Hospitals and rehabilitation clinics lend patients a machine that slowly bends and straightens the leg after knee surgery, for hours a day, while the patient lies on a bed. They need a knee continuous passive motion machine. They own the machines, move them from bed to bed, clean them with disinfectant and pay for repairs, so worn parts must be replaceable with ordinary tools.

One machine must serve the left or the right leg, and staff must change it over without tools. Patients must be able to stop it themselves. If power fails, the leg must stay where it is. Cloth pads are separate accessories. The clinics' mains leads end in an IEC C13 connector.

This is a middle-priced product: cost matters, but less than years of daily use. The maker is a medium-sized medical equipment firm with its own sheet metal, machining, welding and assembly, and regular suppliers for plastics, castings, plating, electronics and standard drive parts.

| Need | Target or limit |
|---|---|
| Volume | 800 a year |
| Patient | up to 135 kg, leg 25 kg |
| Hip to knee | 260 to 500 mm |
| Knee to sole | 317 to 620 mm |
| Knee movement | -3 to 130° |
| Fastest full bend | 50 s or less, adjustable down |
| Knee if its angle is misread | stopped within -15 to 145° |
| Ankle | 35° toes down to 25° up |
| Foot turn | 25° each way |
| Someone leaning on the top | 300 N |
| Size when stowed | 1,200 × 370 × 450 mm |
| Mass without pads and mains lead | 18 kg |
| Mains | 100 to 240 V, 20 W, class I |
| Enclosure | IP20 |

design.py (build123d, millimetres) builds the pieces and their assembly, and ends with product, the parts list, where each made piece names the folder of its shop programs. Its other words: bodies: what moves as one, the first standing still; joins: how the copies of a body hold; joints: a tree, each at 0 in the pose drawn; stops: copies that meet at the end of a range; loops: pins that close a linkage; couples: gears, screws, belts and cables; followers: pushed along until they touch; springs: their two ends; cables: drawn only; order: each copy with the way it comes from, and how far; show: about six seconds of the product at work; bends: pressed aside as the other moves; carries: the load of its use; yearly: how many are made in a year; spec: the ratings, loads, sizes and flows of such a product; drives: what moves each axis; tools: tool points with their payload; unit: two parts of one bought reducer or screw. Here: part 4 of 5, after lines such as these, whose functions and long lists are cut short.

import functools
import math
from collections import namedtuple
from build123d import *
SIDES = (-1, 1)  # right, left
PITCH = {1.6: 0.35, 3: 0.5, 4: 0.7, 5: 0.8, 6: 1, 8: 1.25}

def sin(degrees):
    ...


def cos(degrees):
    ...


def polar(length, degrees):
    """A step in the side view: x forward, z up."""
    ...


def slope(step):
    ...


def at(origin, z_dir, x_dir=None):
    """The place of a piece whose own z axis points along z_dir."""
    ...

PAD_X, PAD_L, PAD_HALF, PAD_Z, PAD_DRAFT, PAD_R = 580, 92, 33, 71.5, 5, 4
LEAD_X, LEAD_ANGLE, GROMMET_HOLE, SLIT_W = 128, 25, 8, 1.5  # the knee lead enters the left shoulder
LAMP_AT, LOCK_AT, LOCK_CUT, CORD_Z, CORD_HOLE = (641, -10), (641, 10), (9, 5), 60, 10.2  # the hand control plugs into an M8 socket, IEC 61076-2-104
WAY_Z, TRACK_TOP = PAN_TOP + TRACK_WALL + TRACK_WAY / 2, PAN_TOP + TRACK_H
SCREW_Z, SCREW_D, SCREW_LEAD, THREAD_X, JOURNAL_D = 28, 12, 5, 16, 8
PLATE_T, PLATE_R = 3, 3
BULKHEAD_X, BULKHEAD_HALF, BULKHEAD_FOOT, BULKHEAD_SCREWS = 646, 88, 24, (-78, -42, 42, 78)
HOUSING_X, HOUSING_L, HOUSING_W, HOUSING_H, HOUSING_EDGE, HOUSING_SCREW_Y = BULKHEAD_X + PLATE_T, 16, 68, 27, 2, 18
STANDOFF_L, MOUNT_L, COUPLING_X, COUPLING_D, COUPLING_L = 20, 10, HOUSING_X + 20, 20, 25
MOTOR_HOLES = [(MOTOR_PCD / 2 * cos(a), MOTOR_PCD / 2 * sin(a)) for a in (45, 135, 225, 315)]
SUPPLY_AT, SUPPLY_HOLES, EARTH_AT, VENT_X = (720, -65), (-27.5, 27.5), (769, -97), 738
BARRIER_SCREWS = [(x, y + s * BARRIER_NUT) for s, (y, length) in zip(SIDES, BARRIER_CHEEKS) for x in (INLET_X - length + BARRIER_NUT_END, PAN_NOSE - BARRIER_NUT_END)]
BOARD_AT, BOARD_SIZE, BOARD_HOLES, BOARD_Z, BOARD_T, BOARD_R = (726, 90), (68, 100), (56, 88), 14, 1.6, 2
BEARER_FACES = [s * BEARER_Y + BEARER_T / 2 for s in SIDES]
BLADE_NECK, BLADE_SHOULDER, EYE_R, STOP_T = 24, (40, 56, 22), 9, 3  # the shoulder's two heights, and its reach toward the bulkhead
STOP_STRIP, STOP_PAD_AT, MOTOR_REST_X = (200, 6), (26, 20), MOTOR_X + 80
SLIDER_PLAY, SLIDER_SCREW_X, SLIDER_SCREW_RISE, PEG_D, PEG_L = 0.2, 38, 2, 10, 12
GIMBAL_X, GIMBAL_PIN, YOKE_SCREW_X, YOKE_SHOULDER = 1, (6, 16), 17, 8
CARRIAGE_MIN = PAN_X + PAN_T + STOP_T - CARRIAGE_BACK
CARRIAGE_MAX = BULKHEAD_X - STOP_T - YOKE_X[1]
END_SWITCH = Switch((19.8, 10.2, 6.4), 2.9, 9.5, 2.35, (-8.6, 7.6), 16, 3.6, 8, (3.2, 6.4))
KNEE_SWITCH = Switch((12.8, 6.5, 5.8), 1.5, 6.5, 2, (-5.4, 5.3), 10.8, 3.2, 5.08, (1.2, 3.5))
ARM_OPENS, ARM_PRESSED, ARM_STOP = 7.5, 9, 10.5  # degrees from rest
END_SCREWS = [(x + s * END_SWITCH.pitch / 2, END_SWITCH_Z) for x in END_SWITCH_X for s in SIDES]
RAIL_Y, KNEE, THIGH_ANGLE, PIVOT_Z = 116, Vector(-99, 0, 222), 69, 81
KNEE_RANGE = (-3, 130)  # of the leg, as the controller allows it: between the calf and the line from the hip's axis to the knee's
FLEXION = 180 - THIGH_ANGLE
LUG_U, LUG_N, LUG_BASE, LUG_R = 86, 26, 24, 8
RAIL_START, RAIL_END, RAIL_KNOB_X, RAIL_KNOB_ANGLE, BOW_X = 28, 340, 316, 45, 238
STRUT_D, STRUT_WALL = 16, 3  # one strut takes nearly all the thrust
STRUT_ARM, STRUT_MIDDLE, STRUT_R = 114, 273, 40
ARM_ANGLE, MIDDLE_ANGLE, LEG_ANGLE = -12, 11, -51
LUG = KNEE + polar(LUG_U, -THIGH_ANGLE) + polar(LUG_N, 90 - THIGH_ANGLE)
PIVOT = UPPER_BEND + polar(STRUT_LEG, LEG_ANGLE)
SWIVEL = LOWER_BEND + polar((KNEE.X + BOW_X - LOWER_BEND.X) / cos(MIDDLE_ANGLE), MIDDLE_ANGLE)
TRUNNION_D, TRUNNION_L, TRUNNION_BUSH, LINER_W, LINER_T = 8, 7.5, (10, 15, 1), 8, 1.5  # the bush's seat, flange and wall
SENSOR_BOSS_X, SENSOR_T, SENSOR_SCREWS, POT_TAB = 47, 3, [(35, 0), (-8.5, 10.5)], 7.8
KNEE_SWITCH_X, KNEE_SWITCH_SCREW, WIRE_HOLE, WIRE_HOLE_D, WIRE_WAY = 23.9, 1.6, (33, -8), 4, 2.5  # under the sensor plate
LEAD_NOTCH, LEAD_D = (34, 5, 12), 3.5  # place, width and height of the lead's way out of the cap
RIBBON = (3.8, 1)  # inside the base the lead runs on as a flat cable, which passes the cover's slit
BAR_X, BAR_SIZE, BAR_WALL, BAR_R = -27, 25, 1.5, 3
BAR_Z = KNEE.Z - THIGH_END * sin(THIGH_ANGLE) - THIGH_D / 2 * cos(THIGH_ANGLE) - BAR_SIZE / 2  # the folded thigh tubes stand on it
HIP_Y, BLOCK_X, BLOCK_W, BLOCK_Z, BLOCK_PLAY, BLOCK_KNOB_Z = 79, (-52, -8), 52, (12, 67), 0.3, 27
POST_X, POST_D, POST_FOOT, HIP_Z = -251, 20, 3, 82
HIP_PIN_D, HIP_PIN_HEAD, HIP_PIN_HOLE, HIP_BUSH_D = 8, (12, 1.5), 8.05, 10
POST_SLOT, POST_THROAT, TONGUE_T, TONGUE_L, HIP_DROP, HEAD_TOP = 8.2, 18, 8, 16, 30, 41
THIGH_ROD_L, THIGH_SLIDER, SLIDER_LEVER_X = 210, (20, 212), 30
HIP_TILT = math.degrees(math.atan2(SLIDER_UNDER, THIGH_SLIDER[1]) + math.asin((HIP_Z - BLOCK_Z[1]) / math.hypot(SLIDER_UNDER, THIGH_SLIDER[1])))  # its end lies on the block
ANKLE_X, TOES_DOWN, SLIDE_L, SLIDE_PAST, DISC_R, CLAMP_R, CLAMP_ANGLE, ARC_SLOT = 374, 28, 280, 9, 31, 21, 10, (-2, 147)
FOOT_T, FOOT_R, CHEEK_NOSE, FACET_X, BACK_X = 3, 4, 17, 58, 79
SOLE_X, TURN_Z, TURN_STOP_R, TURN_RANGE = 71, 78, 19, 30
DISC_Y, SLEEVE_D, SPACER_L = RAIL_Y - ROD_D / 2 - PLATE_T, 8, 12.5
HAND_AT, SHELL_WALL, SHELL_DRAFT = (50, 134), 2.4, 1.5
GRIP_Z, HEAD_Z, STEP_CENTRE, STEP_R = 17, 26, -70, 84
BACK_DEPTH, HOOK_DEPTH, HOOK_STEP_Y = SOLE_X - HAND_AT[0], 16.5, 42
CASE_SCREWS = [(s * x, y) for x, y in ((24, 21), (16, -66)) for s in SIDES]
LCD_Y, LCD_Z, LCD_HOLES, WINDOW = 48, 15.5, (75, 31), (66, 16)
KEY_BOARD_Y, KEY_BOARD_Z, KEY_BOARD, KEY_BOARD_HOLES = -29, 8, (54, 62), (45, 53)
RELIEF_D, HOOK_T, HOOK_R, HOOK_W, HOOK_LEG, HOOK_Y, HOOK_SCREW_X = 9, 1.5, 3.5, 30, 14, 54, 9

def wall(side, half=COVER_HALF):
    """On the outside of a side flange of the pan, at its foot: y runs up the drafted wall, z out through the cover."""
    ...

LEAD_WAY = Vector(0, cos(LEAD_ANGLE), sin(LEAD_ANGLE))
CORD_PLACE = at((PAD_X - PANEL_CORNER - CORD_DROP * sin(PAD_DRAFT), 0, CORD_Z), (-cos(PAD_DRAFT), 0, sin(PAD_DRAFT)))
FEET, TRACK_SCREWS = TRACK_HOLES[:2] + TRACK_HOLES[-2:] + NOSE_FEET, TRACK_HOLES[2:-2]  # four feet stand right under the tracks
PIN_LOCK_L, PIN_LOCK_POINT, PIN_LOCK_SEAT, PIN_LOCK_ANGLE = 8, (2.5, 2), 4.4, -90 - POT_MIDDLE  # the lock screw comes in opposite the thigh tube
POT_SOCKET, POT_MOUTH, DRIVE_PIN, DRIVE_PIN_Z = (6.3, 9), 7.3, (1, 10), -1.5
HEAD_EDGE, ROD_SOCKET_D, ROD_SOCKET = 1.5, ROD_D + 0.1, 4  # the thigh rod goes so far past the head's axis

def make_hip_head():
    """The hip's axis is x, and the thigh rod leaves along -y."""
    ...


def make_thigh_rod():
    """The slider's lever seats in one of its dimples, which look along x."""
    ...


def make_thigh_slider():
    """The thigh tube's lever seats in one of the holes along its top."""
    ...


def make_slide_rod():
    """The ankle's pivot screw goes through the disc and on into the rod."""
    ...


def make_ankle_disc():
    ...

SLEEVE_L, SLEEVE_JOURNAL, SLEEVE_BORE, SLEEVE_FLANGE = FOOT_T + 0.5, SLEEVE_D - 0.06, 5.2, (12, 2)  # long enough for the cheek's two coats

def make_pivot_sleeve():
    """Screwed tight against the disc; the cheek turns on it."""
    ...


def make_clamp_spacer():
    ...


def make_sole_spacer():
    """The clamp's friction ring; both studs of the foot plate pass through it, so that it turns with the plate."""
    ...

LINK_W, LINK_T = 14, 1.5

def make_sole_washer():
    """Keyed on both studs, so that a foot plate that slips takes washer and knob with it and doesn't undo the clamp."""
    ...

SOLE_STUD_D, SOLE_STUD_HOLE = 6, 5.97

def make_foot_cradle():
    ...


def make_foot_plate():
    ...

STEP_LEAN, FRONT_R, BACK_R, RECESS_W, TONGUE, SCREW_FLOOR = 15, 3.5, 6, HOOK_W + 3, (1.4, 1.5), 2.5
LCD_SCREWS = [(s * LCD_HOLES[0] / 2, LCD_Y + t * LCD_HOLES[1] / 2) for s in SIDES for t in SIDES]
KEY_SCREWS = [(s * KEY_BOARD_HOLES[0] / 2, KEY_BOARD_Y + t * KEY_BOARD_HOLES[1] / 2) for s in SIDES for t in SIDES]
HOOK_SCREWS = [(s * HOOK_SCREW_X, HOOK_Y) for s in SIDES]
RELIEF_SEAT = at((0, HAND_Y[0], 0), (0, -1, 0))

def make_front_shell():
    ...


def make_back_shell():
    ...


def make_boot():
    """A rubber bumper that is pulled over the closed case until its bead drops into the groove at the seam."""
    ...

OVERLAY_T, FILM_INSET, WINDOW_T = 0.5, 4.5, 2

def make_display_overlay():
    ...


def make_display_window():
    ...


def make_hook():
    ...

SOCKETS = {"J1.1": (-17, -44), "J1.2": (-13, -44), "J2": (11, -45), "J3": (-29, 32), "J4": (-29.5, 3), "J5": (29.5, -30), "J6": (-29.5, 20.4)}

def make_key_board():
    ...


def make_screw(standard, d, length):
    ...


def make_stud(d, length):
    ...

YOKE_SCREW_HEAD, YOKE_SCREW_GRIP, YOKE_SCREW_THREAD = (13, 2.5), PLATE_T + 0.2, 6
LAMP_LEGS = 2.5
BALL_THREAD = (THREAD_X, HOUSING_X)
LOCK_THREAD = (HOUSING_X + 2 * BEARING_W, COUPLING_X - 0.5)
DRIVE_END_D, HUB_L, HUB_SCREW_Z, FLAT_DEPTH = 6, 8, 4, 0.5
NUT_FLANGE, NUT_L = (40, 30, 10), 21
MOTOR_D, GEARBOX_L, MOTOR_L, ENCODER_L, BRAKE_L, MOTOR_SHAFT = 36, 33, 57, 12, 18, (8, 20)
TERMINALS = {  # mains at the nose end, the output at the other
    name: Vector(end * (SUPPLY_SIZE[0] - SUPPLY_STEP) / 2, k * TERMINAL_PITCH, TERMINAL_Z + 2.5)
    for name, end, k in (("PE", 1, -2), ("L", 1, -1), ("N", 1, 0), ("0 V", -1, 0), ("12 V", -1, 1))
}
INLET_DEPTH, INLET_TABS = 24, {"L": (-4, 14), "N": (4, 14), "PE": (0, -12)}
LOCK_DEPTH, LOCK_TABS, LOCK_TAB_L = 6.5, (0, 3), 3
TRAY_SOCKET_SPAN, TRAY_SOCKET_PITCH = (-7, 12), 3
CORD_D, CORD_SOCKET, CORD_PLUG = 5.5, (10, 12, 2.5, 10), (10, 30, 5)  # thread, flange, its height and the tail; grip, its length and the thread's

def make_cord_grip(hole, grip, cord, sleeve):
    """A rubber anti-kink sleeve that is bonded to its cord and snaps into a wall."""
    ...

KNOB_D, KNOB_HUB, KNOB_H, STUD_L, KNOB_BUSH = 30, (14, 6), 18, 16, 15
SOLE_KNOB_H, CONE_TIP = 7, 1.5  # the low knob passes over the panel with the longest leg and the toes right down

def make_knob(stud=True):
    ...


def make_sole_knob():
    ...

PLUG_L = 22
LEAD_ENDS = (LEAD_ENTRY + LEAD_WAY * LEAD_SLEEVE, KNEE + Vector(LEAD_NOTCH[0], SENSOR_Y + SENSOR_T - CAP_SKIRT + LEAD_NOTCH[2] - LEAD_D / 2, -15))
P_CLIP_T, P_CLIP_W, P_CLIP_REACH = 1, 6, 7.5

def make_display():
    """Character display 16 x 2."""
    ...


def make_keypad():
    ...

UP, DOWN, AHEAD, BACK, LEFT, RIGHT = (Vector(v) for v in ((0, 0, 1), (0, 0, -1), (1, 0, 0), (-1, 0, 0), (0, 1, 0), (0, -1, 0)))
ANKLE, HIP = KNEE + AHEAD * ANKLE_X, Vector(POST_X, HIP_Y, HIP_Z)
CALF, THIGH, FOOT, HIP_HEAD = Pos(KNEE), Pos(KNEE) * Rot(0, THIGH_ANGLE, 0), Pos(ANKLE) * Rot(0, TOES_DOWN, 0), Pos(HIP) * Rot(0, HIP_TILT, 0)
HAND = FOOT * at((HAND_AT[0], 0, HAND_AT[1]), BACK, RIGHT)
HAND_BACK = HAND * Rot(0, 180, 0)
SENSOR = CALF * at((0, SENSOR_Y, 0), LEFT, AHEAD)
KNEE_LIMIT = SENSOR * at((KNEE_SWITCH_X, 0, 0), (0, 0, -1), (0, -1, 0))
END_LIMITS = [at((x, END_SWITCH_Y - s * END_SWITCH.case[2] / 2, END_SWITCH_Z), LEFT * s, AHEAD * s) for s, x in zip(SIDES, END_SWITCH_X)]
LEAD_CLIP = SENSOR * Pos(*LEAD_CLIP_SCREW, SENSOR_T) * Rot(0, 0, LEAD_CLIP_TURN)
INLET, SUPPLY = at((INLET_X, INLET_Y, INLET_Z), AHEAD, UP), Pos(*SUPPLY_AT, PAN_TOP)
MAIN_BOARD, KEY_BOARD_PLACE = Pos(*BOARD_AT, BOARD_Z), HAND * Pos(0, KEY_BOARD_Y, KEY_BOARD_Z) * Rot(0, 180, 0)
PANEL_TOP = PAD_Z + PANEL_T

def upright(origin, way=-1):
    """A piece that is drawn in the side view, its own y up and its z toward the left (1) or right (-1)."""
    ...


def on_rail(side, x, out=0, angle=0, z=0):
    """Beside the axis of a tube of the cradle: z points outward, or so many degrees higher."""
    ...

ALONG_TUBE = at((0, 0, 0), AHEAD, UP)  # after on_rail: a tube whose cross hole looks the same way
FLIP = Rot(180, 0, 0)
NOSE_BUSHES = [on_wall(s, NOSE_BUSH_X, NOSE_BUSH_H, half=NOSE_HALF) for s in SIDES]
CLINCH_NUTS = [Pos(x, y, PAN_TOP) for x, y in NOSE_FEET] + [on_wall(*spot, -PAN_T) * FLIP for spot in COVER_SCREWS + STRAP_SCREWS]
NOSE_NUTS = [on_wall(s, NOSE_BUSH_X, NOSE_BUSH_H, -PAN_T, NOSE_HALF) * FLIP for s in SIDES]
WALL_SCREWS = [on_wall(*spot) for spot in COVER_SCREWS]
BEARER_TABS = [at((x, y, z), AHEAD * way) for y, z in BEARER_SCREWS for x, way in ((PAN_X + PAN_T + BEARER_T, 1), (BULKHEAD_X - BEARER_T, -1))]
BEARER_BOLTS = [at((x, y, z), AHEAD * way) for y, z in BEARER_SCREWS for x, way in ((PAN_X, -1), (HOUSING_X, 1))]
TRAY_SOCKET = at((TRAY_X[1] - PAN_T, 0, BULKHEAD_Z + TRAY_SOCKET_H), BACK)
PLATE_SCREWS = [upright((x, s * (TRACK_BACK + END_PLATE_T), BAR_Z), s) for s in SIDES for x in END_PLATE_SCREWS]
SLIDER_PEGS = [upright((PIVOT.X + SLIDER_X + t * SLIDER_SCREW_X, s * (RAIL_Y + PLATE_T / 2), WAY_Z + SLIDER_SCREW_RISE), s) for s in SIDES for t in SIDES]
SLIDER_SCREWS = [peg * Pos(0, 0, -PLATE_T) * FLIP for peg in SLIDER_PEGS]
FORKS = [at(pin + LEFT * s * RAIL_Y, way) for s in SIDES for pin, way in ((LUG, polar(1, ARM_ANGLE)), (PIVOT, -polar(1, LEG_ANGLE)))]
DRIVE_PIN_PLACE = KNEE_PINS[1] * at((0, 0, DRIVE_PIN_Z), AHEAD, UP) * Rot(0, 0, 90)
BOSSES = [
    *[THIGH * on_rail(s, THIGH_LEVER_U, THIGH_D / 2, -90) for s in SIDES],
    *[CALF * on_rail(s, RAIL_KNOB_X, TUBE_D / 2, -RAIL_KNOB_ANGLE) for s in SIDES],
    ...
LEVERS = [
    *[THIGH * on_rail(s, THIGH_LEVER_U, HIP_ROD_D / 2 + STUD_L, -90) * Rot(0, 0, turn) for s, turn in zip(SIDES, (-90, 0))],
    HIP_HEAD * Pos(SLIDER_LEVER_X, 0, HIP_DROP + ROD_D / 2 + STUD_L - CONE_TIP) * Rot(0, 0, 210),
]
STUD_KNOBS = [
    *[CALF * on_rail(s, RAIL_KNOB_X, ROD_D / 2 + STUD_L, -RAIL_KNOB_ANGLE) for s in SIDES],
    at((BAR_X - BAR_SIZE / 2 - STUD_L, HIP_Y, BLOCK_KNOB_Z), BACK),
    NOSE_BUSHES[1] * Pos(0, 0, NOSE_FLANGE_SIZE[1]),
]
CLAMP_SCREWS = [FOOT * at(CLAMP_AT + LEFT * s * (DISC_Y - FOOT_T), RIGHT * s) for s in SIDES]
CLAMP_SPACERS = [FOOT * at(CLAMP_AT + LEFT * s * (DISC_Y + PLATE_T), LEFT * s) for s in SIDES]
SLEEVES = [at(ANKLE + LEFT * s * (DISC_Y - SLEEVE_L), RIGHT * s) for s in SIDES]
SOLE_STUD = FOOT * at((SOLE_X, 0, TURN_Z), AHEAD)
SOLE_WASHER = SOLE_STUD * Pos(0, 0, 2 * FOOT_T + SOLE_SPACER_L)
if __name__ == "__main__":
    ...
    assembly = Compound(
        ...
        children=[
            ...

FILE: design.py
            HIP_HEAD * at((0, 0, 0), UP, LEFT) * make_hip_head(),  # Hip head-1
            HIP_HEAD * at((-ROD_SOCKET, 0, HIP_DROP), AHEAD, UP) * make_thigh_rod(),  # Thigh rod-1
            HIP_HEAD * at((THIGH_SLIDER[0], 0, HIP_DROP), AHEAD, UP) * make_thigh_slider(),  # Thigh slider-1
            *[CALF * on_rail(s, ANKLE_X + SLIDE_PAST - SLIDE_L) * ALONG_TUBE * make_slide_rod() for s in SIDES],  # Slide rod
            *[upright(ANKLE + LEFT * (s * (DISC_Y + PLATE_T / 2) + PLATE_T / 2)) * make_ankle_disc() for s in SIDES],  # Ankle disc
            *[place * make_pivot_sleeve() for place in SLEEVES],  # Pivot sleeve
            *[place * Pos(0, 0, SLEEVE_FLANGE[1]) * make_screw("ISO7380", 5, 12) for place in SLEEVES],  # Pivot screw
            FOOT * at((BACK_X + FOOT_T, 0, 0), BACK, RIGHT) * make_foot_cradle(),  # Foot cradle-1
            *[place * make_screw("ISO7380", 6, 30) for place in CLAMP_SCREWS],  # Clamp screw
            *[place * make_clamp_spacer() for place in CLAMP_SPACERS],  # Clamp spacer
            *[place * Pos(0, 0, SPACER_L) * make_knob(False) for place in CLAMP_SPACERS],  # Nut knob
            FOOT * at((SOLE_X + FOOT_T, 0, TURN_Z), BACK, RIGHT) * make_foot_plate(),  # Foot plate-1
            SOLE_STUD * make_stud(SOLE_STUD_D, 18),  # Sole stud-1
            FOOT * at((SOLE_X, 0, TURN_Z - TURN_STOP_R), AHEAD) * make_stud(SOLE_STUD_D, 15),  # Stop stud-1
            SOLE_STUD * Pos(0, 0, FOOT_T) * make_sole_spacer(),  # Sole spacer-1
            SOLE_WASHER * make_sole_washer(),  # Sole washer-1
            SOLE_WASHER * Pos(0, 0, LINK_T) * make_sole_knob(),  # Sole knob-1
            HAND * make_front_shell(),  # Front shell-1

            HAND_BACK * make_back_shell(),  # Back shell-1
            HAND * make_boot(),  # Boot-1
            *[HAND_BACK * Pos(x, y, SCREW_FLOOR) * make_screw("TAPPING", 2.9, 9.5) for x, y in CASE_SCREWS],  # Case screw
            HAND * Pos(0, LCD_Y, LCD_Z) * make_display(),  # Display-1
            *[HAND * Pos(x, y, LCD_Z - BOARD_T) * FLIP * make_screw("TAPPING", 2.2, 6.5) for x, y in LCD_SCREWS],  # Display screw
            KEY_BOARD_PLACE * make_key_board(),  # Key board-1
            *[HAND * Pos(x, y, KEY_BOARD_Z - BOARD_T) * FLIP * make_screw("TAPPING", 2.2, 6.5) for x, y in KEY_SCREWS],  # Key board screw
            HAND * Pos(0, LCD_Y, HEAD_Z - WINDOW_T) * make_display_window(),  # Display window-1
            HAND * Pos(0, 0, HEAD_Z) * make_display_overlay(),  # Display overlay-1
            HAND * Pos(0, 0, GRIP_Z) * make_keypad(),  # Keypad-1
            HAND * RELIEF_SEAT * make_cord_grip(RELIEF_D, SHELL_WALL + 0.5, CORD_D, 22),  # Hand cord grip-1
            HAND * at((0, 0, -HOOK_DEPTH), DOWN, LEFT) * make_hook(),  # Hook-1
            *[HAND_BACK * Pos(x, y, HOOK_DEPTH + HOOK_T) * make_screw("TAPPING", 2.9, 9.5) for x, y in HOOK_SCREWS],  # Hook screw
        ]
    )


def xyz(point):
    return [round(v, 4) + 0.0 for v in (point.position if isinstance(point, Location) else point)]


def copies(name, *numbers):
    return [f"{name}-{k}" for k in numbers]


def every(name, count):
    return copies(name, *range(1, count + 1))


def one(*names):
    return [f"{name}-1" for name in names]


def both(*names):
    return [copy for name in names for copy in every(name, 2)]


def made(name, material, finish, **more):
    return {name: {"folder": name.lower().replace(" ", "_"), "material": material, "finish": finish, **more}}


def bought(name, what, material=None, finish=None, grams=None, **more):
    return {name: {key: value for key, value in {"bought": what, "material": material, "finish": finish, "grams": grams, **more}.items() if value is not None}}


def thread(d, start, end, male=False, pitch=None):
    return {"male": male, "d": d, "pitch": pitch or PITCH[d], "from": list(start), "to": list(end)}


def axial(d, start, end, male=False, pitch=None):
    return thread(d, (0, 0, start), (0, 0, end), male, pitch)


def put(names, way=None, travel=30):
    """A step of the order; the way is a direction, or the z axis of a place."""
    step = {"put": [names] if isinstance(names, str) else names}
    return step if way is None else {**step, "from": xyz(way.z_axis.direction if isinstance(way, Location) else way), "travel": travel}


def put_each(names, places, travel=30, sign=1):
    """Each copy along its own axis; those that come the same way share a step."""
    ways = {}
    for name, place in zip(names, places):
        ways.setdefault(tuple(xyz(place.z_axis.direction * sign)), []).append(name)
    return [put(group, way, travel) for way, group in ways.items()]


def put_sides(names, travel=30, sign=1):
    """The right copy from the right, the left one from the left."""
    return [put(name, LEFT * s * sign, travel) for name, s in zip(names, SIDES)]


def group(name, *steps):
    return {"group": name, "steps": list(steps)}


def strut_in_calf(flexion):
    """The thigh's pin and the slope of the strut's middle, seen from the calf."""
    lug = polar(LUG_U, flexion - 180) + polar(LUG_N, flexion - 90)
    reach = SWIVEL - KNEE - lug
    lean = math.degrees(math.asin(STRUT_ARM * sin(MIDDLE_ANGLE - ARM_ANGLE) / reach.length))
    return lug, slope(reach) + lean


def thigh_offset(femur):
    """The hip's axis lies under the thigh tube, so the leg is bent so many degrees more than the frames."""
    return math.degrees(math.asin(HIP_DROP / femur))


SHOW_FEMUR, CRADLE_UP = 411, 28  # a femur at which both thigh levers find a seat


def working_pose(bend, femur=SHOW_FEMUR):
    """The linkage with the thigh pinned to the hip post, for a leg that is bent so far."""
    flexion = bend - thigh_offset(femur)
    lug, middle = strut_in_calf(flexion)
    hip = polar(femur, bend - 180)
    span = lug + polar((PIVOT - LUG).length, slope(PIVOT - LUG) + middle - MIDDLE_ANGLE) - hip
    fall = math.degrees(math.asin((PIVOT_Z - HIP_Z) / span.length))
    calf = fall - slope(span)
    pose = {"carriage": POST_X + span.length * cos(fall) - PIVOT.X, "lift": MIDDLE_ANGLE - middle - calf, "hip": flexion + calf + HIP_TILT, "knee": flexion - FLEXION}
    return {name: round(value, 3) for name, value in pose.items()}


STEEL, HIGH_YIELD, STAINLESS, ALUMINIUM, ACETAL = "mild steel S235", "structural steel S355", "stainless steel 304", "aluminium 6061-T6", "acetal (POM)"
CREAM, GREY = "#e9e3c6 plastic", "#8b8c90 paint"
BALL_SCREW = f"ball screw and nut {SCREW_D} x {SCREW_LEAD}, thread {BALL_THREAD[1] - BALL_THREAD[0]} long, 6 kN"
MOTOR = "DC gear motor 12 V 2 A, planetary 27:1, 200 rpm, 0.9 N m, 36 across, Hall encoder with side plug, spring-applied brake 0.1 N m, 12 V 2.4 W"
BEARING, FOOT_UNIT = "angular contact ball bearing 708A, 8 x 22 x 7, one of a matched pair", "rubber foot 24 x 6 with steel bush, screw hole M4, 15 kg"
PANEL_SOCKET = "M8 panel socket, 6 poles, keyed, with flying leads and an M10 x 0.75 nut"
COUPLING, SENSOR_UNIT, HANDLE = "jaw coupling 20 x 25, bores 6 and 8", "long-life potentiometer 10k linear, 16 across, M7 bush, split 6 mm shaft", "strap handle with steel core and end caps, 190 centres"
SWITCHES = {
    "End switch": ("subminiature microswitch with lever, roller, 20 x 10, gold contacts 0.1 A, solder", 1.6),
    "Knee switch": ("subminiature microswitch with lever, roller, 13 x 6, gold contacts 0.1 A, solder", 0.5),
}
TUBES = ["Thigh tube", "Calf rail", "Calf bow", "Swivel boss", "Pad socket", "Strut", "Hip rod", "Thigh slider"]
FITTINGS = ["Lug", "Clamp boss", "Socket web", "Strap loop", "Fork", "Hip post", "Hip head", "Slide rod", "Ankle disc"]
BRIGHT = ("Panel screw", "Nose screw", "Strap screw", "Bar screw", "Pivot screw", "Clamp screw", "E-clip")
STANDARD = {
    "Panel screw": "TAPPING 2.9x9.5", "Nose screw": "ISO7380 M6x12", "Strap screw": "ISO7380 M4x12", "Foot screw": "ISO7380 M4x10", "Track screw": "ISO7380 M4x8",
    "Track end screw": "ISO4762 M4x12", "Bulkhead screw": "ISO7380 M4x8", "Housing screw": "ISO7380 M5x16", "Set screw": "ISO4026 M4x6", "Motor screw": "ISO4762 M3x8",
    "Bearer screw": "ISO7380 M4x8", "Barrier screw": "ISO7380 M4x6", "Tray screw": "ISO7380 M4x6", "Lead clip screw": "ISO7045 M3x5",
    "Supply screw": "ISO7380 M3x4", "Board screw": "ISO7045 M3x6", "Slider screw": "ISO7380 M5x12", "Flange screw": "ISO4762 M4x20",
    "Sensor screw": "ISO7380 M6x10", "Cap screw": "ISO7045 M3x5", "End plate screw": "ISO7380 M5x10", "Bar screw": "ISO7380 M6x20", "Pivot screw": "ISO7380 M5x12",
    "Clamp screw": "ISO7380 M6x30", "Case screw": "TAPPING 2.9x9.5", "Hook screw": "TAPPING 2.9x9.5", "Display screw": "TAPPING 2.2x6.5", "Key board screw": "TAPPING 2.2x6.5",
    "Clinch nut": "CLINCH M4", "Bulkhead nut": "CLINCH M4", "Bearer nut": "CLINCH M4", "Barrier nut": "CLINCH M4", "Nose nut": "CLINCH M6", "Board standoff": "STANDOFF M3x8",
    "Earth stud": "STUD M4x12", "Stop stud": "STUD M6x15", "Sole stud": "STUD M6x18", "Bearing nut": "ISO4035 M8", "Mount nut": "ISO10511 M4", "Earth nut": "ISO10511 M4", "E-clip": "DIN6799 5",
    "Gimbal pin": "ISO2338 {}x{}".format(*GIMBAL_PIN),
    "End switch screw": "ISO7045 M2x12", "End switch nut": "ISO4032 M2", "Knee switch screw": "ISO7045 M1.6x8",
    "Stop pad": "FOOT 10x3", "Motor rest": "FOOT 10x3", "Post foot": "FOOT 19x3",
}  # fmt: skip
PIECES = [
    made("Cover", "ABS V0", CREAM),
    made("Slot lip", "TPE", "#e4e4e6 plastic", flexible=True),
    made("Top panel", STAINLESS, "stainless steel"),
    made("Panel backing", "ABS V0", CREAM),
    made("Nose bush", "free-cutting steel 11SMnPb30", "blackened steel"),
    *[made(name, "galvanised steel DX51D", "zinc steel") for name in ("Pan", "Mains barrier", "Lead tray")],
    made("Deck bearer", "aluminium 5052-H32", "aluminium"),
    made("Track", "aluminium 6063-T6", "aluminium"),
    *[made(name, STEEL, "zinc steel") for name in ("Bulkhead", "Motor plate", "Sensor plate", "Nut yoke")],
    made("Carriage", STAINLESS, "stainless steel"),
    *[made(name, ALUMINIUM, "aluminium") for name in ("Bearing housing", "Nut block")],
    *[made(name, ACETAL, "white plastic") for name in ("Tail bush", "Slider", "Hip block")],
    *[made(name, HIGH_YIELD, "chrome") for name in TUBES + ["Thigh band", "Thigh rod"]],
    *[made(name, STEEL, "chrome") for name in FITTINGS + ["Cross bar"]],
    made("Knuckle", "cast steel", "chrome"),
    *[made(name, "stainless steel 303", "stainless steel") for name in ("Knee pin", "Sensor pin", "Fork pin", "Hip pin", "Pivot sleeve", "Clamp spacer")],
    made("Pivot bush", "phosphor bronze", "bronze"),
    made("Swivel", "brass C360", "chrome"),
    made("Liner retainer", ACETAL, "black plastic", flexible=True),
    *[made(name, ACETAL, "black plastic") for name in ("Knee cap", "Sole spacer")],
    *[made(name, STAINLESS, "stainless steel") for name in ("End plate", "Hook", "Sole washer")],
    made("Foot cradle", HIGH_YIELD, GREY),
    made("Foot plate", "aluminium 5052-H32", GREY),
    *[made(name, "ABS", CREAM) for name in ("Sensor cap", "Front shell", "Back shell")],
    made("Boot", "rubber EPDM", "black rubber"),
    made("Display overlay", "PET", "#6db4c2 plastic"),
    made("Display window", "acrylic", "clear"),
    *[made(name, "FR4", "green plastic") for name in ("Main board", "Key board")],
    *[bought(name, what, finish="stainless steel" if name in BRIGHT else None) for name, what in STANDARD.items()],
    bought("Cover screw", "ISO7380 M4x8", finish="#d9d3b6 paint"),
    bought("Knee screw", "ISO10642 M5x12", finish="blackened steel"),
    bought("Power lamp", "LED 3", finish="green plastic"),
    bought("Lock switch", "miniature snap-in slide switch, one pole, 0.3 A", "pa66", "black plastic", 1),
    bought("Cord socket", PANEL_SOCKET, "nickel brass", "nickel", 6, threads=[axial(CORD_SOCKET[0], 0, -CORD_SOCKET[3], True, 0.75), axial(8, CORD_SOCKET[2], CORD_SOCKET[2] - CORD_PLUG[2] - 1.5, pitch=1)]),
    bought("Socket nut", PANEL_SOCKET, "nickel brass", "nickel", 1, threads=[axial(CORD_SOCKET[0], 0, 2.5, pitch=0.75)]),
    bought("Cord plug", "M8 cable plug, 6 poles, keyed, moulded on its cord", "tpu and nickel brass", "black rubber", 5, threads=[axial(8, 0, -CORD_PLUG[2], True, 1)]),
    bought("Tray socket", "snap-in panel connector housing, 10 poles, 3 mm pitch, keyed and latching", "pa66", "black plastic", 2),
    *[bought(name, f"anti-kink cord grip, hole {hole}, cord {cord}", "rubber", "black rubber", 2) for name, hole, cord in (("Hand cord grip", RELIEF_D, CORD_D), ("Lead grip", GROMMET_HOLE, LEAD_D))],
    bought("Wire grommet", f"cable grommet, hole {WIRE_HOLE_D}, bore {WIRE_WAY}, panel {SENSOR_T}", "rubber", "black rubber", 0.1),
    bought("Carry strap", HANDLE, "pvc", "black plastic", 30),
    bought("Strap cap", HANDLE, "zinc", "chrome", 14),
    bought("Rubber foot", FOOT_UNIT, "rubber", "black rubber", 3),
    bought("Foot bush", FOOT_UNIT, "steel", "zinc steel", 0.4),
    *[bought(name, BEARING, "bearing steel", "bright steel", grams) for name, grams in (("Outer ring", 8), ("Inner ring", 4))],
    bought("Slider peg", f"round threaded spacer M5, {PEG_D} x {PEG_L}, steel", "steel", "zinc steel", 5.5, threads=[axial(5, 0, PEG_L)]),
    bought("Yoke screw", f"low-head shoulder screw, shoulder {YOKE_SHOULDER} x {YOKE_SCREW_GRIP}, M6", "alloy steel", "blackened steel", 5, threads=[axial(6, 0, -YOKE_SCREW_THREAD, True)]),
    bought("Ball screw", BALL_SCREW, "bearing steel", "bright steel", 520, threads=[axial(SCREW_D, *BALL_THREAD, True, SCREW_LEAD), axial(JOURNAL_D, *LOCK_THREAD, True)]),
    bought("Ball nut", BALL_SCREW, "bearing steel", "grey steel", 137, threads=[axial(SCREW_D, -NUT_L, NUT_FLANGE[2], pitch=SCREW_LEAD)]),
    bought("Lock screw", f"set screw with dog point ISO 4028 M4 x {PIN_LOCK_L}", "alloy steel", "blackened steel", 0.6, threads=[axial(4, 0, PIN_LOCK_POINT[1] - PIN_LOCK_L, True)]),
    bought("Stop strip", f"self-adhesive rubber strip {STOP_STRIP[1]} x {STOP_T}, {STOP_STRIP[0]} long", "rubber", "black rubber", 4),
    bought("Shim", "shim ring 8 x 12 x 1, steel", "steel", "steel", 0.5),
    *[bought(name, COUPLING, "aluminium", "aluminium", 8, threads=[thread(4, (0, COUPLING_D / 2, HUB_SCREW_Z), (0, bore / 2, HUB_SCREW_Z))]) for name, bore in (("Screw hub", DRIVE_END_D), ("Motor hub", MOTOR_SHAFT[0]))],
    bought("Coupling spider", COUPLING, "rubber", "red plastic", 2),
    bought("Motor standoff", f"hexagon standoff M4 x {STANDOFF_L}, male-female, 7 across flats, steel", "steel", "zinc steel", 6.5, threads=[axial(4, 0, -8, True), axial(4, STANDOFF_L, STANDOFF_L - 12)]),
    bought("Rubber mount", "rubber buffer mount 10 x 10 M4, two studs 10 mm", "rubber bonded to steel", "black rubber", 3.7, threads=[axial(4, 0, -10, True), axial(4, MOUNT_L, MOUNT_L + 10, True)]),
    bought("Gear motor", MOTOR, "steel and zinc", "grey zinc steel", 379, threads=[thread(3, (x, y, 0), (x, y, -7)) for x, y in MOTOR_HOLES]),
    bought("Motor shaft", MOTOR, "steel C45", "steel", 11),
    bought("Motor brake", MOTOR, "steel", "blackened steel", 95),
    bought("Power supply", "enclosed medical power supply 100-240 V, 12 V 45 W, 3.75 A, 88 x 52 x 32", "aluminium", "aluminium", 200, threads=[thread(3, (x, 0, 0), (x, 0, 3)) for x in SUPPLY_HOLES]),
    bought("Mains inlet", "IEC appliance inlet with two-pole switch and fuse (T 1 A in each pole), C14, 250 V 10 A, snap-in, 1.5 mm", "pa6", "black plastic", 28),
    bought("Earth terminal", "insulated ring terminal for an M4 stud, 0.75 mm2", "copper", "tin", 0.7),
    bought("Knee bush", "flanged plain bush 10 x 12 x 9, flange 18, steel-backed PTFE", "steel with a PTFE lining", "grey steel", 3),
    bought("Swivel bush", "flanged plain bush 8 x 10 x 7.5, flange 15, steel-backed PTFE", "steel with a PTFE lining", "grey steel", 2),
    bought("Swivel liner", f"slit guide ring for a {STRUT_D} mm rod, {LINER_W} wide, wall {LINER_T}", "acetal with solid lubricant", "dark grey plastic", 0.9, flexible=True),
    bought("Potentiometer", SENSOR_UNIT, "zinc steel", "zinc steel", 6.5, threads=[axial(7, 1, 7, True, 0.75)]),
    bought("Potentiometer shaft", SENSOR_UNIT, "aluminium", "aluminium", 1.6),
    bought("Potentiometer nut", SENSOR_UNIT, "nickel brass", "nickel", 0.8, threads=[axial(7, 0, 2.5, pitch=0.75)]),
    *[bought(name, what, "pbt", "black plastic", grams) for name, (what, grams) in SWITCHES.items()],
    *[bought(f"{name} lever", what, "stainless steel 301", "stainless steel", 0.2) for name, (what, _) in SWITCHES.items()],
    bought("Lead clip", "P-clip for a 3.5 mm cable, screw hole M3", "pa66", "black plastic", 0.3),
    bought("Coiled lead", "coiled cable, 3 x 0.14 mm2, 14 across", "rubber", "black rubber", 20, flexible=True),
    bought("Cable clip", "self-adhesive clip for flat cable, 4 mm wide", "pa66", "white plastic", 0.6),
    bought("Clamp lever", "adjustable clamping lever M6 x 16 with cone point, lever 45 mm, zinc", "zinc die casting", "black plastic", 37, threads=[axial(6, 0, -STUD_L, True)]),
    bought("Stud knob", "star knob 30, M6x16 stud", "pa6, glass-filled", "black plastic", 15, threads=[axial(6, 0, -STUD_L, True)]),
    bought("Nut knob", "star knob 30, M6 threaded bush", "pa6, glass-filled", "black plastic", 12, threads=[axial(6, 0, KNOB_BUSH)]),
    bought("Sole knob", "flat star knob 30, M6 through bush", "pa6, glass-filled", "black plastic", 7, threads=[axial(6, 0, SOLE_KNOB_H - 0.5)]),
    bought("Bar plug", "threaded plug M6 for square tube 25 x 25 x 1.5", "pa6 with a steel nut", "black plastic", 12, threads=[axial(6, 0, -PLUG_L)]),
    bought("Rod pin", "spring pin ISO 8752 5 x 45", "spring steel", "oiled spring steel", 3.8),
    bought("Drive pin", "spring pin ISO 8752 {} x {}".format(*DRIVE_PIN), "spring steel", "oiled spring steel", 0.04),
    bought("Hip bush", f"plain bush {HIP_PIN_D} x {HIP_BUSH_D} x {TONGUE_T}, plastic", "filled pa6 with solid lubricant", "dark grey plastic", 0.3),
    bought("Display", "character LCD module 1602, 16 x 2, 80 x 36, 5 V", "glass and FR4", "#7d8672 plastic", 32),
    bought("Keypad", "membrane keypad with 11 keys, the stop key with two contacts, self-adhesive, with a bare 14-way tail of 1 mm pitch", "PET", "#6db4c2 plastic", 5),
]

THIGH_FRAME = copies("Knuckle", 1, 3) + both("Thigh tube", "Lug") + one("Thigh band") + copies("Clamp boss", 1, 2)
CALF_FRAME = copies("Knuckle", 2, 4) + both("Calf rail", "Swivel boss", "Pad socket", "Socket web", "Strap loop") + one("Calf bow") + copies("Clamp boss", 3, 4, 5, 6, 7)
HAND_CONTROL = one("Front shell", "Back shell", "Boot", "Display", "Key board", "Display window", "Display overlay", "Keypad", "Hand cord grip", "Hook") + every("Case screw", 4) + every("Display screw", 4) + every("Key board screw", 4) + both("Hook screw")
TRACK_CLIPS, BEARER_CLIPS = copies("Cable clip", 1, 2, 3, 4), copies("Cable clip", 5, 6, 7, 8)
BODIES = {
    "frame": [],
    "carriage": one("Carriage", "Nut yoke", "Yoke screw", "Nut block", "Ball nut") + both("Slider", "Gimbal pin", "Flange screw") + every("Slider peg", 4) + every("Slider screw", 4) + copies("Pivot bush", 3, 4),
    "screw": one("Ball screw", "Shim", "Bearing nut", "Screw hub", "Motor hub", "Coupling spider", "Motor shaft") + both("Inner ring", "Set screw"),
    "struts": both("Strut") + every("Fork", 4) + every("Fork pin", 4) + every("E-clip", 4),
    "swivels": both("Swivel", "Swivel liner", "Liner retainer"),
    "calf": CALF_FRAME + both("Knee bush", "Swivel bush", "Stud knob", "Cap screw", "Knee switch screw") + one("Sensor plate", "Sensor screw", "Potentiometer", "Potentiometer nut", "Knee switch", "Wire grommet", "Sensor cap", "Lead clip", "Lead clip screw"),
    "thigh": THIGH_FRAME + both("Pivot bush", "Clamp lever", "Knee cap", "Knee screw", "Lock screw") + one("Knee pin", "Sensor pin", "Drive pin", "Potentiometer shaft"),
    "calf slides": both("Slide rod", "Ankle disc", "Pivot sleeve", "Pivot screw"),
    "foot cradle": one("Foot cradle") + both("Clamp screw", "Clamp spacer", "Nut knob"),
    "foot plate": one("Foot plate", "Sole stud", "Stop stud", "Sole spacer", "Sole washer", "Sole knob"),
    "hand control": HAND_CONTROL,
    "hip block": one("Hip block", "Hip rod", "Rod pin", "Hip post", "Post foot", "Hip pin") + ["E-clip-5", "Stud knob-3"],
    "hip head": one("Hip head", "Thigh rod", "Hip bush"),
    "thigh slider": ["Thigh slider-1", "Clamp boss-8"],
    "thigh lever": ["Clamp lever-3"],
    "flexion roller": ["End switch lever-1"],
    "extension roller": ["End switch lever-2"],
    "knee roller": ["Knee switch lever-1"],
}

JOINS = [
    *[[copy, "Pan-1", "press"] for copy in every("Clinch nut", len(CLINCH_NUTS)) + both("Nose nut") + every("Board standoff", 4) + one("Earth stud")],
    *[[copy, "Cover-1", "glue"] for copy in every("Slot lip", 4)],  # on adhesive tape
    *[[copy, "Cover-1", "glue"] for copy in both("Panel backing")],  # solvent cement
    *[[copy, "Bulkhead-1", "press"] for copy in every("Bulkhead nut", len(BULKHEAD_SCREWS))],
    *[[copy, "Bulkhead-1", "glue"] for copy in both("Stop pad")],
    *[[copy, "Pan-1", "glue"] for copy in one("Stop strip", "Motor rest")],
    *[[f"Bearer nut-{k + 1}", f"Deck bearer-{k // 2 + 1}", "press"] for k in range(4)],
    *[[copy, "Mains barrier-1", "press"] for copy in every("Barrier nut", len(BARRIER_SCREWS))],
    *[[f"Slider peg-{k + 1}", f"Slider-{k // 2 + 1}", "press"] for k in range(4)],
    *[[copy, "Nut block-1", "press"] for copy in both("Gimbal pin")],
    ["Tray socket-1", "Lead tray-1", "snap"],
    ["Power lamp-1", "Top panel-1", "glue"],
    ["Lock switch-1", "Top panel-1", "snap"],
    ["Lead grip-1", "Cover-1", "snap"],
    ["Wire grommet-1", "Sensor plate-1", "snap"],
    *[[copy, host, "glue"] for names, host in ((TRACK_CLIPS, "Track-2"), (BEARER_CLIPS, "Deck bearer-2")) for copy in names],
    ["Mains inlet-1", "Mains barrier-1", "snap"],
    *[[copy, "Cross bar-1", "press"] for copy in both("Bar plug")],
    *[[f"Pivot bush-{k}", host, "press"] for k, host in enumerate(both("Lug") + one("Carriage", "Carriage"), 1)],
    *[[f"E-clip-{k}", f"Fork pin-{k}", "snap"] for k in range(1, 5)],
    ["Drive pin-1", "Sensor pin-1", "press"],
    ["Clamp boss-7", "Calf rail-2", "weld"],  # all welds are TIG, dressed before plating
    ["Clamp boss-8", "Thigh slider-1", "weld"],
    ["Hip rod-1", "Hip post-1", "weld"],
    ["Thigh rod-1", "Hip head-1", "weld"],
    ["Rod pin-1", "Hip rod-1", "press"],
    ["Rod pin-1", "Hip block-1", "press"],
    ["E-clip-5", "Hip pin-1", "snap"],
    ["Hip bush-1", "Hip head-1", "press"],
    ["Post foot-1", "Hip post-1", "glue"],
    *[[copy, "Foot plate-1", "press"] for copy in one("Sole stud", "Stop stud")],
    *[[copy, "Front shell-1", "glue"] for copy in one("Display overlay", "Keypad")],
    ["Display window-1", "Display overlay-1", "glue"],
    ["Boot-1", "Back shell-1", "snap"],
]
for k in (1, 2):
    tube, rail = f"Thigh tube-{k}", f"Calf rail-{k}"
    JOINS += [[copy, tube, "weld"] for copy in (f"Knuckle-{2 * k - 1}", f"Lug-{k}", f"Clamp boss-{k}", "Thigh band-1")]
    JOINS += [[copy, rail, "weld"] for copy in (f"Knuckle-{2 * k}", "Calf bow-1", f"Socket web-{k}", f"Strap loop-{k}", f"Clamp boss-{k + 2}")]
    JOINS += [[copy, f"Pad socket-{k}", "weld"] for copy in (f"Socket web-{k}", f"Clamp boss-{k + 4}")]
    JOINS += [[copy, f"Strut-{k}", "weld"] for copy in copies("Fork", 2 * k - 1, 2 * k)]
    JOINS += [[f"Swivel boss-{k}", "Calf bow-1", "weld"], [f"Ankle disc-{k}", f"Slide rod-{k}", "weld"]]
    JOINS += [[f"Knee bush-{k}", f"Knuckle-{2 * k}", "press"]]
    JOINS += [[f"Swivel bush-{k}", f"Swivel boss-{k}", "press"], [f"Liner retainer-{k}", f"Swivel-{k}", "snap"]]

SOLE_WAY, TOE_WAY, THIGH_WAY, SLIDER_WAY = polar(1, -TOES_DOWN), polar(1, 90 - TOES_DOWN), polar(1, -THIGH_ANGLE), polar(1, -HIP_TILT)
STROKE = [CARRIAGE_MIN - PIVOT.X, CARRIAGE_MAX - PIVOT.X]
SIDE_WAY = [-RAIL_Y - HIP_Y, RAIL_Y - HIP_Y]
ANKLE_RANGE = [end - CLAMP_ANGLE for end in ARC_SLOT]
SLIDE_BACK = RAIL_END + DISC_R - ANKLE_X
FRAME_BACK = -33  # free of the hip, the frames open so far past straight, until the struts meet the knuckles
FRAME_RANGE = [FRAME_BACK - FLEXION, KNEE_RANGE[1] - FLEXION]
LIFT_RANGE, SLIDER_OUT = (-7, 54), 160  # femurs of 260 to 500 take a lift of -5 to 53; lower, the band comes down on the bed
LIFTED, UNSCREWED = {"lift": CRADLE_UP}, 720  # two turns lift a lever's point out of its seat
STOWED_ON = ["Thigh tube-1", "Cross bar-1"]  # at work the hip post and the carriage hold lift and knee instead


def joint(name, kind, on, moves, point, axis, span=None, **more):
    return {"name": name, "type": kind, "on": on, "moves": moves, "at": xyz(point), "axis": xyz(axis), **({"range": [round(v, 2) for v in span]} if span else {}), **more}


JOINTS = [
    joint("carriage", "slide", "frame", "carriage", (PIVOT.X, 0, SCREW_Z), AHEAD, STROKE, after=LIFTED),
    joint("screw", "hinge", "frame", "screw", (HOUSING_X, 0, SCREW_Z), AHEAD),
    joint("lift", "hinge", "carriage", "struts", PIVOT, LEFT, LIFT_RANGE, after={"hip side": SIDE_WAY[1], "hip": 90, "knee": -FLEXION}, holds_by=STOWED_ON),
    joint("swivel slide", "slide", "struts", "swivels", SWIVEL, polar(1, MIDDLE_ANGLE)),
    joint("swivel turn", "hinge", "swivels", "calf", SWIVEL, RIGHT),
    joint("knee", "hinge", "calf", "thigh", KNEE, RIGHT, FRAME_RANGE, after=LIFTED, holds_by=STOWED_ON),
    joint("calf length", "slide", "calf", "calf slides", ANKLE, AHEAD, (SLIDE_BACK, 175), comes_out=True, holds_by=["Stud knob-1", "Slide rod-1"]),  # a knob on each side
    joint("ankle", "hinge", "calf slides", "foot cradle", ANKLE, RIGHT, ANKLE_RANGE, holds_by=["Foot cradle-1", "Ankle disc-1"]),  # a disc on each side
    joint("foot turn", "hinge", "foot cradle", "foot plate", SOLE_STUD, SOLE_WAY, (-TURN_RANGE, TURN_RANGE), holds_by=["Sole spacer-1", "Foot cradle-1"]),
    joint("unhook", "slide", "foot plate", "hand control", HAND, TOE_WAY, (0, 40), loose=True),
    joint("hip side", "slide", "frame", "hip block", (BAR_X, HIP_Y, BAR_Z), LEFT, SIDE_WAY, after=LIFTED, holds_by=["Stud knob-3", "Cross bar-1"]),
    joint("hip", "hinge", "hip block", "hip head", HIP, RIGHT, (0, 120 + HIP_TILT), after=LIFTED, holds_by="load"),
    joint("thigh length", "slide", "hip head", "thigh slider", HIP_HEAD * Pos(0, 0, HIP_DROP), SLIDER_WAY, (POST_D / 2 - THIGH_SLIDER[0], SLIDER_OUT), after={**LIFTED, "hip": 30, "thigh lock": UNSCREWED}, comes_out=True, holds_by=["Clamp lever-3", "Thigh rod-1"]),
    joint("thigh lock", "screw", "thigh slider", "thigh lever", LEVERS[2], LEVERS[2].z_axis.direction, (0, 360 * STUD_L / PITCH[6]), pitch=PITCH[6], comes_out=True),
]
LIMITS = [  # name, the body that holds the switch, its place and size, its lever and what presses it
    ("flexion", "frame", END_LIMITS[0], END_SWITCH, ["End switch lever-1", "Carriage-1"]),
    ("extension", "frame", END_LIMITS[1], END_SWITCH, ["End switch lever-2", "Carriage-1"]),
    ("knee", "calf", KNEE_LIMIT, KNEE_SWITCH, ["Knee switch lever-1", "Sensor pin-1"]),
]
JOINTS += [joint(f"{name} limit", "hinge", on, f"{name} roller", place * Pos(*switch.hinge, switch.case[2] / 2), -place.z_axis.direction, (0, ARM_STOP)) for name, on, place, switch, _ in LIMITS]
STOPS = [
    ("carriage", STROKE[0], "Carriage-1", "Stop strip-1"),
    ("carriage", STROKE[1], "Nut yoke-1", "Stop pad-1"),
    ("calf length", SLIDE_BACK, "Ankle disc-1", "Calf rail-1"),
    *[("ankle", end, "Clamp screw-1", "Ankle disc-1") for end in ANKLE_RANGE],
    *[("foot turn", s * TURN_RANGE, "Stop stud-1", "Foot cradle-1") for s in SIDES],
    *[("hip side", end, "Hip block-1", f"End plate-{k}") for k, end in enumerate(SIDE_WAY, 1)],
    ("hip", 0, "Thigh slider-1", "Hip block-1"),
    ("thigh length", POST_D / 2 - THIGH_SLIDER[0], "Thigh slider-1", "Hip head-1"),
]

# Ball screw, tracks, gimbal and fork pins are greased. Set and lock screws, bearing nut, yoke, slider, bar, knee, switch, pivot and clamp screws go in with thread locker.
DRIVE_ORDER = [
    group("nut", put("Nut block-1"), put(one("Ball screw", "Ball nut"), BACK, 300), put(both("Flange screw"), BACK)),
    group(
        "carriage",
        put("Carriage-1"),
        *put_sides(copies("Pivot bush", 3, 4), 10),
        *put_each(every("Slider peg", 4), SLIDER_PEGS),
        *put_each(every("Slider screw", 4), SLIDER_SCREWS),
        *put_sides(both("Slider")),
        put("Nut yoke-1", UP),
        put("Yoke screw-1", DOWN),
        put("@nut", UP, 40),
        *put_sides(both("Gimbal pin")),
    ),
    group("bearings", put("Bearing housing-1"), put(["Outer ring-2", "Inner ring-2"], BACK), put(one("Outer ring", "Inner ring"), BACK)),
    group("motor", put(one("Gear motor", "Motor shaft", "Motor brake")), put("Motor plate-1", BACK), put(every("Motor screw", 4), BACK), put("Motor hub-1", BACK), put("Set screw-2", UP)),
    group(
        "drive",
        put("Bulkhead-1"),
        put(every("Bulkhead nut", len(BULKHEAD_SCREWS)), UP, 10),
        put(both("Stop pad"), BACK, 10),
        put(both("Track"), DOWN),
        put(every("Track end screw", 4), UP),
        put("@carriage", BACK, 700),
        put("@bearings", AHEAD, 40),
        put(both("Housing screw"), BACK),
        put("Shim-1", AHEAD),
        put("Bearing nut-1", AHEAD),
        put("Screw hub-1", AHEAD),
        put("Set screw-1", UP),
        put("Coupling spider-1", AHEAD),
        put(every("Motor standoff", 4), AHEAD),
        put(every("Rubber mount", 4), AHEAD),
        put("@motor", AHEAD, 40),
        put(every("Mount nut", 4), AHEAD),
        put("Tail bush-1", BACK),
    ),
]
BASE_ORDER = [
    put("Pan-1"),
    *put_each(every("Clinch nut", len(CLINCH_NUTS)) + both("Nose nut"), CLINCH_NUTS + NOSE_NUTS, 10),
    put(every("Board standoff", 4) + one("Earth stud"), DOWN, 15),
    put("Stop strip-1", AHEAD, 10),
    put("Motor rest-1", UP, 10),
    *DRIVE_ORDER,
    {"put": ["@drive"], "path": [[3, 0, 0], [0, 0, 90]]},
    put(every("Track screw", len(TRACK_SCREWS)) + every("Bulkhead screw", 4), DOWN),
    put(every("Rubber foot", len(FEET)) + every("Foot bush", len(FEET)), DOWN, 10),
    put(every("Foot screw", len(FEET)), DOWN),
    *[group(f"bearer {k}", put(f"Deck bearer-{k}"), *put_each(copies("Bearer nut", 2 * k - 1, 2 * k), BEARER_TABS, 10)) for k in (1, 2)],
    group(
        "switch bearer",
        put("@bearer 2"),
        *[put([f"End switch-{k}", f"End switch lever-{k}"], LEFT, 15) for k in (1, 2)],
        put(every("End switch screw", len(END_SCREWS)) + BEARER_CLIPS, LEFT, 15),
        put(every("End switch nut", len(END_SCREWS)), RIGHT, 10),
    ),
    *[put(name, UP, 60) for name in ("@bearer 1", "@switch bearer")],
    *put_each(every("Bearer screw", 4), BEARER_BOLTS, 15),
    group("barrier", put("Mains barrier-1"), put(every("Barrier nut", len(BARRIER_SCREWS)), UP, 10)),
    put("@barrier", UP, 50),
    put(every("Barrier screw", len(BARRIER_SCREWS)), DOWN),
    group("tray", put("Lead tray-1"), put("Tray socket-1", BACK, 15)),
    put("@tray", UP),
    put(both("Tray screw"), UP),
    put("Mains inlet-1", AHEAD, 40),
    *[put(copy, UP, 15) for copy in both("Earth terminal") + one("Earth nut")],
    put(one("Power supply", "Main board"), UP, 50),
    put(both("Supply screw"), DOWN),
    put(every("Board screw", 4) + TRACK_CLIPS, UP),
]
COVER_ORDER = [
    group("cover", put("Cover-1"), put(both("Panel backing"), DOWN)),
    put("@cover", UP, 100),
    *put_each(every("Cover screw", len(WALL_SCREWS)), WALL_SCREWS),
    group("handle", put("Carry strap-1"), put("Strap cap-1", BACK), put("Strap cap-2", AHEAD)),
    put("@handle", wall(1)),
    put(both("Strap screw"), wall(1)),
    *put_each(both("Nose bush"), NOSE_BUSHES),
    *put_each(["Nose screw-1", "Stud knob-4"], NOSE_BUSHES),
    put("Lead grip-1", LEAD_WAY),
    put(copies("Slot lip", 1, 3), RIGHT, 5),
    put(copies("Slot lip", 2, 4), LEFT, 5),
    group("panel", put("Top panel-1"), put("Power lamp-1", DOWN), put("Lock switch-1", UP), put("Cord socket-1", CORD_PLACE), put("Socket nut-1", CORD_PLACE * FLIP, 15)),
    put("@panel", UP, 40),  # its leads are first plugged into the tray's socket, through the cover's opening
    put(every("Panel screw", 4), UP),
]
HIP_ORDER = [
    group("hip post", put("Hip post-1"), put("Hip rod-1", AHEAD)),
    group("thigh slider", put("Thigh slider-1"), put("Clamp boss-8", BOSSES[7])),
    group("hip head", put("Hip head-1"), put("Thigh rod-1", SLIDER_WAY), put("Hip bush-1", LEFT, 10), put("@thigh slider", SLIDER_WAY, 200), put("Clamp lever-3", BOSSES[7])),
    group(
        "hip support",
        put("Cross bar-1"),
        put("Hip block-1", LEFT, 100),
        *put_sides(both("Bar plug")),
        put("Stud knob-3", BACK),
        put("@hip post", BACK, 50),
        put("Rod pin-1", LEFT, 60),
        put("Post foot-1", DOWN),
        put("@hip head", UP),
        put("Hip pin-1", LEFT),
        put("E-clip-5", BACK, 12),
        *put_sides(both("End plate")),
        *put_sides(both("Bar screw")),
    ),
    put("@hip support", BACK, 140),
    *put_each(every("End plate screw", 4), PLATE_SCREWS),
]

CRADLE_ORDER = [
    group(
        "thigh frame",
        put("Thigh band-1"),
        *put_sides(both("Thigh tube")),
        put(copies("Knuckle", 1, 3), -THIGH_WAY),
        put(both("Lug"), polar(1, 90 - THIGH_ANGLE)),
        put(copies("Clamp boss", 1, 2), BOSSES[0]),
        *put_sides(both("Pivot bush"), 10),
    ),
    group(
        "calf frame",
        put("Calf bow-1"),
        *put_sides(both("Swivel boss")),
        put(both("Calf rail"), UP),
        put(copies("Knuckle", 2, 4), BACK),
        put(both("Socket web"), UP),
        put(both("Pad socket"), UP),
        *put_sides(both("Strap loop")),
        *put_each(copies("Clamp boss", 3, 4, 5, 6, 7), BOSSES[2:7]),
    ),
    # Each strut is welded, dressed and chromed bare. Only then is the swivel threaded on, over the lower fork and bend, and the retainer over the upper ones
    *[
        group(
            f"strut {k}",
            put(f"Strut-{k}"),
            *put_each(copies("Fork", 2 * k - 1, 2 * k), FORKS, sign=-1),
            {"put": [f"Swivel-{k}"], "along": f"Strut-{k}"},
            {"put": [f"Swivel liner-{k}"], "path": [xyz(polar(30, MIDDLE_ANGLE)), xyz(LEFT * s * 30)]},  # opened at its slit, laid round the strut and slid in
            {"put": [f"Liner retainer-{k}"], "along": f"Strut-{k}"},
        )
        for k, s in enumerate(SIDES, 1)
    ],
    group(
        "sensor",
        put("Sensor plate-1"),
        put("Wire grommet-1", LEFT, 10),
        put(one("Potentiometer", "Potentiometer shaft"), LEFT),
        put("Potentiometer nut-1", RIGHT),
        put(one("Knee switch", "Knee switch lever"), RIGHT, 15),
        put(both("Knee switch screw"), RIGHT, 15),
    ),
    group("sensor pin", put("Sensor pin-1"), put("Drive pin-1", DRIVE_PIN_PLACE, 15)),
    group(
        "cradle",
        put("@calf frame"),
        *put_sides(both("Knee bush")),
        *put_sides(both("Swivel bush")),
        *put_sides(["@strut 1", "@strut 2"], 40),
        put("@thigh frame", DOWN, 60),
        *put_sides(["Knee pin-1", "@sensor pin"]),
        put(both("Lock screw"), -THIGH_WAY),
        *put_sides(both("Knee cap"), sign=-1),
        *put_sides(both("Knee screw"), sign=-1),
        *put_sides(both("Fork pin")),
        put(both("E-clip"), polar(1, ARM_ANGLE), 12),
        put(both("Clamp lever"), BOSSES[0]),
        put("@sensor", LEFT),
        put("Sensor screw-1", LEFT),
    ),
    put("@cradle", UP, 60),
    *put_sides(copies("Fork pin", 3, 4)),
    put(copies("E-clip", 3, 4), -polar(1, LEG_ANGLE), 12),
    *[put(copy, LEFT) for copy in one("Coiled lead", "Lead clip", "Lead clip screw", "Sensor cap")],
    put(both("Cap screw"), LEFT),
]
FOOT_ORDER = [
    *[group(f"slide {k}", put(f"Slide rod-{k}"), put(f"Ankle disc-{k}", RIGHT * s)) for k, s in enumerate(SIDES, 1)],
    group("sole", put("Foot plate-1"), put(one("Sole stud", "Stop stud"), -SOLE_WAY), put("Sole spacer-1", SOLE_WAY)),
    group(
        "foot support",
        put("Foot cradle-1"),
        *put_sides(both("Clamp screw"), 40, -1),
        *put_sides(["@slide 1", "@slide 2"]),
        *put_sides(both("Pivot sleeve"), sign=-1),
        *put_sides(both("Pivot screw"), sign=-1),
        *put_sides(both("Clamp spacer")),
        *put_sides(both("Nut knob")),
        put("@sole", -SOLE_WAY),
        put("Sole washer-1", SOLE_WAY),
        put("Sole knob-1", SOLE_WAY),
    ),
    put("@foot support", AHEAD, 260),
    *put_each(both("Stud knob"), STUD_KNOBS),
    group(
        "hand control",
        put("Front shell-1"),
        put(one("Display overlay", "Keypad"), -SOLE_WAY),
        put("Display window-1", SOLE_WAY),
        put(one("Display", "Key board", "Hand cord grip"), SOLE_WAY),
        put(every("Display screw", 4) + every("Key board screw", 4), SOLE_WAY),
        put("Back shell-1", SOLE_WAY),
        put(every("Case screw", 4), SOLE_WAY, 40),
        put("Boot-1", -SOLE_WAY, 60),
        put("Hook-1", SOLE_WAY),
        put(both("Hook screw"), SOLE_WAY),
    ),
    put("@hand control", TOE_WAY, 40),
    put("Cord plug-1", CORD_PLACE, 10),
]

SET_UP = working_pose(60)
SWEEP = [*range(57, KNEE_RANGE[0], -3), *range(KNEE_RANGE[0], KNEE_RANGE[1] - 1, 3), *range(KNEE_RANGE[1], 59, -3)]
SHOW = [
    {"move": LIFTED, "seconds": 0.6},
    {"move": {"hip side": SIDE_WAY[1], "carriage": SET_UP["carriage"], "knee": SET_UP["knee"]}, "seconds": 0.7},
    {"move": {"hip": SET_UP["hip"], "thigh lock": UNSCREWED}, "seconds": 0.4},
    {"move": {"lift": SET_UP["lift"], "ankle": TOES_DOWN, "calf length": 60}, "seconds": 0.5},
    {"move": {"thigh length": 80}, "seconds": 0.4},
    {"move": {"thigh lock": 0}, "seconds": 0.3},
    *[{"move": working_pose(bend), "seconds": 0.06, "steady": True} for bend in SWEEP],
]

# Rails: 100-240 V from the fused inlet to the supply; 12 V 3.75 A from the supply to the main board (J1), which takes 2.9 A at most; 5 V 0.15 A from the board's regulator.
# Gear motor, 12 V 2 A: H-bridge Q4 to Q7 (5 A) behind the stop relay K1, by the six-core cable on J2, which also brings back the Hall encoder (5 V).
#   The bridge drives and brakes both ways; amplifier U4 reads the thrust in steps of 3 N. Comparator U8 trips at a level that U9 lowers as the knee bends:
#   1250 N (2.5 A) straight, 470 N with the frames at 20 degrees, 370 N at 60 and 200 N at 127; and at 200 N of pull.
#   The controller runs the carriage at up to 14 mm/s, and at up to 5 mm/s while the frames are bent less than 20 degrees, to keep within 20 W at the mains.
# Motor brake, 12 V 0.2 A: switch Q2, by the two-core lead on J5. It is open only while the motor runs, and shut it holds 3400 N at the carriage.
# Knee potentiometer, 5 V: to the converter of U2, the window comparator U3 and U9, by the three-core coiled lead on J3. The knee switch, normally closed, lies in its 5 V core.
# End switches, normally closed, 5 V 1 mA: each to the latch of its direction, by two wires on J6. The encoder is homed on the flexion switch.
# Hand control (5 V, serial link, start key and stop loop), lamp and lock switch: by the ten-core harness from J4 to the tray's socket, and on by the panel's leads and the six-core cord.
# U5 is a latch for each direction. The window, an overload or an end switch clears one, and blocks the bridge that way only.
# The stop key, a break or short in its loop or in the knee lead, the knee switch or loss of power clears both, which drops K1 and shuts the brake.
# The stop key's second contact reaches the controller by the serial link. Only a fresh press of the start key sets a latch, and never one whose limit is still tripped. There is no fan.


def cable(d, colour, *runs):
    """Each run is a body and its points; the cable passes each point in line with its neighbours."""
    spots = [(body, Vector(point.position if isinstance(point, Location) else point)) for body, *points in runs for point in points]
    steps = [b[1] - a[1] for a, b in zip(spots, spots[1:])]
    ways = [(before + after).normalized() for before, after in zip([steps[0], *steps], [*steps, steps[-1]])]
    return {"d": d, "finish": f"{colour} rubber", "through": [[body, xyz(point), xyz(way)] for (body, point), way in zip(spots, ways)]}


def into(socket, aside=0):
    """Down into a socket of the main board."""
    return [MAIN_BOARD * Pos(0, aside) * Pos(*SOCKETS[socket], z) for z in (18, BOARD_T)]


def off_switch(place, switch, side):
    """Away from a switch's common (-1) or normally closed (1) terminal."""
    return [place * Pos(side * switch.terminal_pitch, -switch.below - switch.terminal[1] - y, switch.case[2] / 2) for y in (0, 2)]


def into_tray(pole):
    """Into the mouth of the tray's socket, so many poles left of its middle."""
    return [TRAY_SOCKET * Pos(pole * TRAY_SOCKET_PITCH, 0, TRAY_SOCKET_SPAN[1] + z) for z in (5, -5)]


def terminal(name):
    return [SUPPLY * Pos(TERMINALS[name] + UP * z) for z in (12, 0)]


def tab(name):
    return [INLET * Pos(*INLET_TABS[name], -INLET_DEPTH - z) for z in (8, 13)]


def in_hand(*points):
    return ["hand control", *[HAND * Pos(*point) for point in points]]


CORD_LOOP = [
    ("foot cradle", (322, 0, 195), (329, -2, 150)),
    ("frame", (356, -35, 112), (381, 22, 73), (347, 82, 70), (280, 100, 76), (219, 88, 88), (172, 45, 114)),
    ("calf", (135, -8, 123), (94, -60, 113)),
    ("thigh", (45, -88, 125), (-4, -92, 135), (-32, -72, 150), (-24, -40, 166), (14, -12, 170)),
    ("calf", (64, 14, 148), (139, 24, 128), (215, 9, 130), (277, -18, 153)),
    ("foot cradle", (302, 2, 205), (317, 52, 246), (346, 98, 266), (380, 116, 246), (408, 100, 203)),
    ("frame", (445, 55, 138), (490, 26, 92), (522, 7, 69)),
]
LAMP_PINS = [Vector(LAMP_AT[0] + s * LAMP_LEGS / 2, LAMP_AT[1], PAD_Z - 5) for s in SIDES]
LOCK_PINS = [Vector(LOCK_AT[0] + x, LOCK_AT[1], PANEL_TOP - LOCK_DEPTH - LOCK_TAB_L) for x in LOCK_TABS]
RIBBON_Z, WIRE_Y = TRACK_TOP + 1.5 + RIBBON[1] / 2, BEARER_FACES[1] + 2
IN_SENSOR = [SENSOR * Pos(11, -13, 6.5), *[LEAD_CLIP * Pos(-P_CLIP_REACH, s * P_CLIP_W, LEAD_D / 2 + P_CLIP_T) for s in (1, -1)], SENSOR * Pos(32, 10, 6.5), LEAD_ENDS[1]]
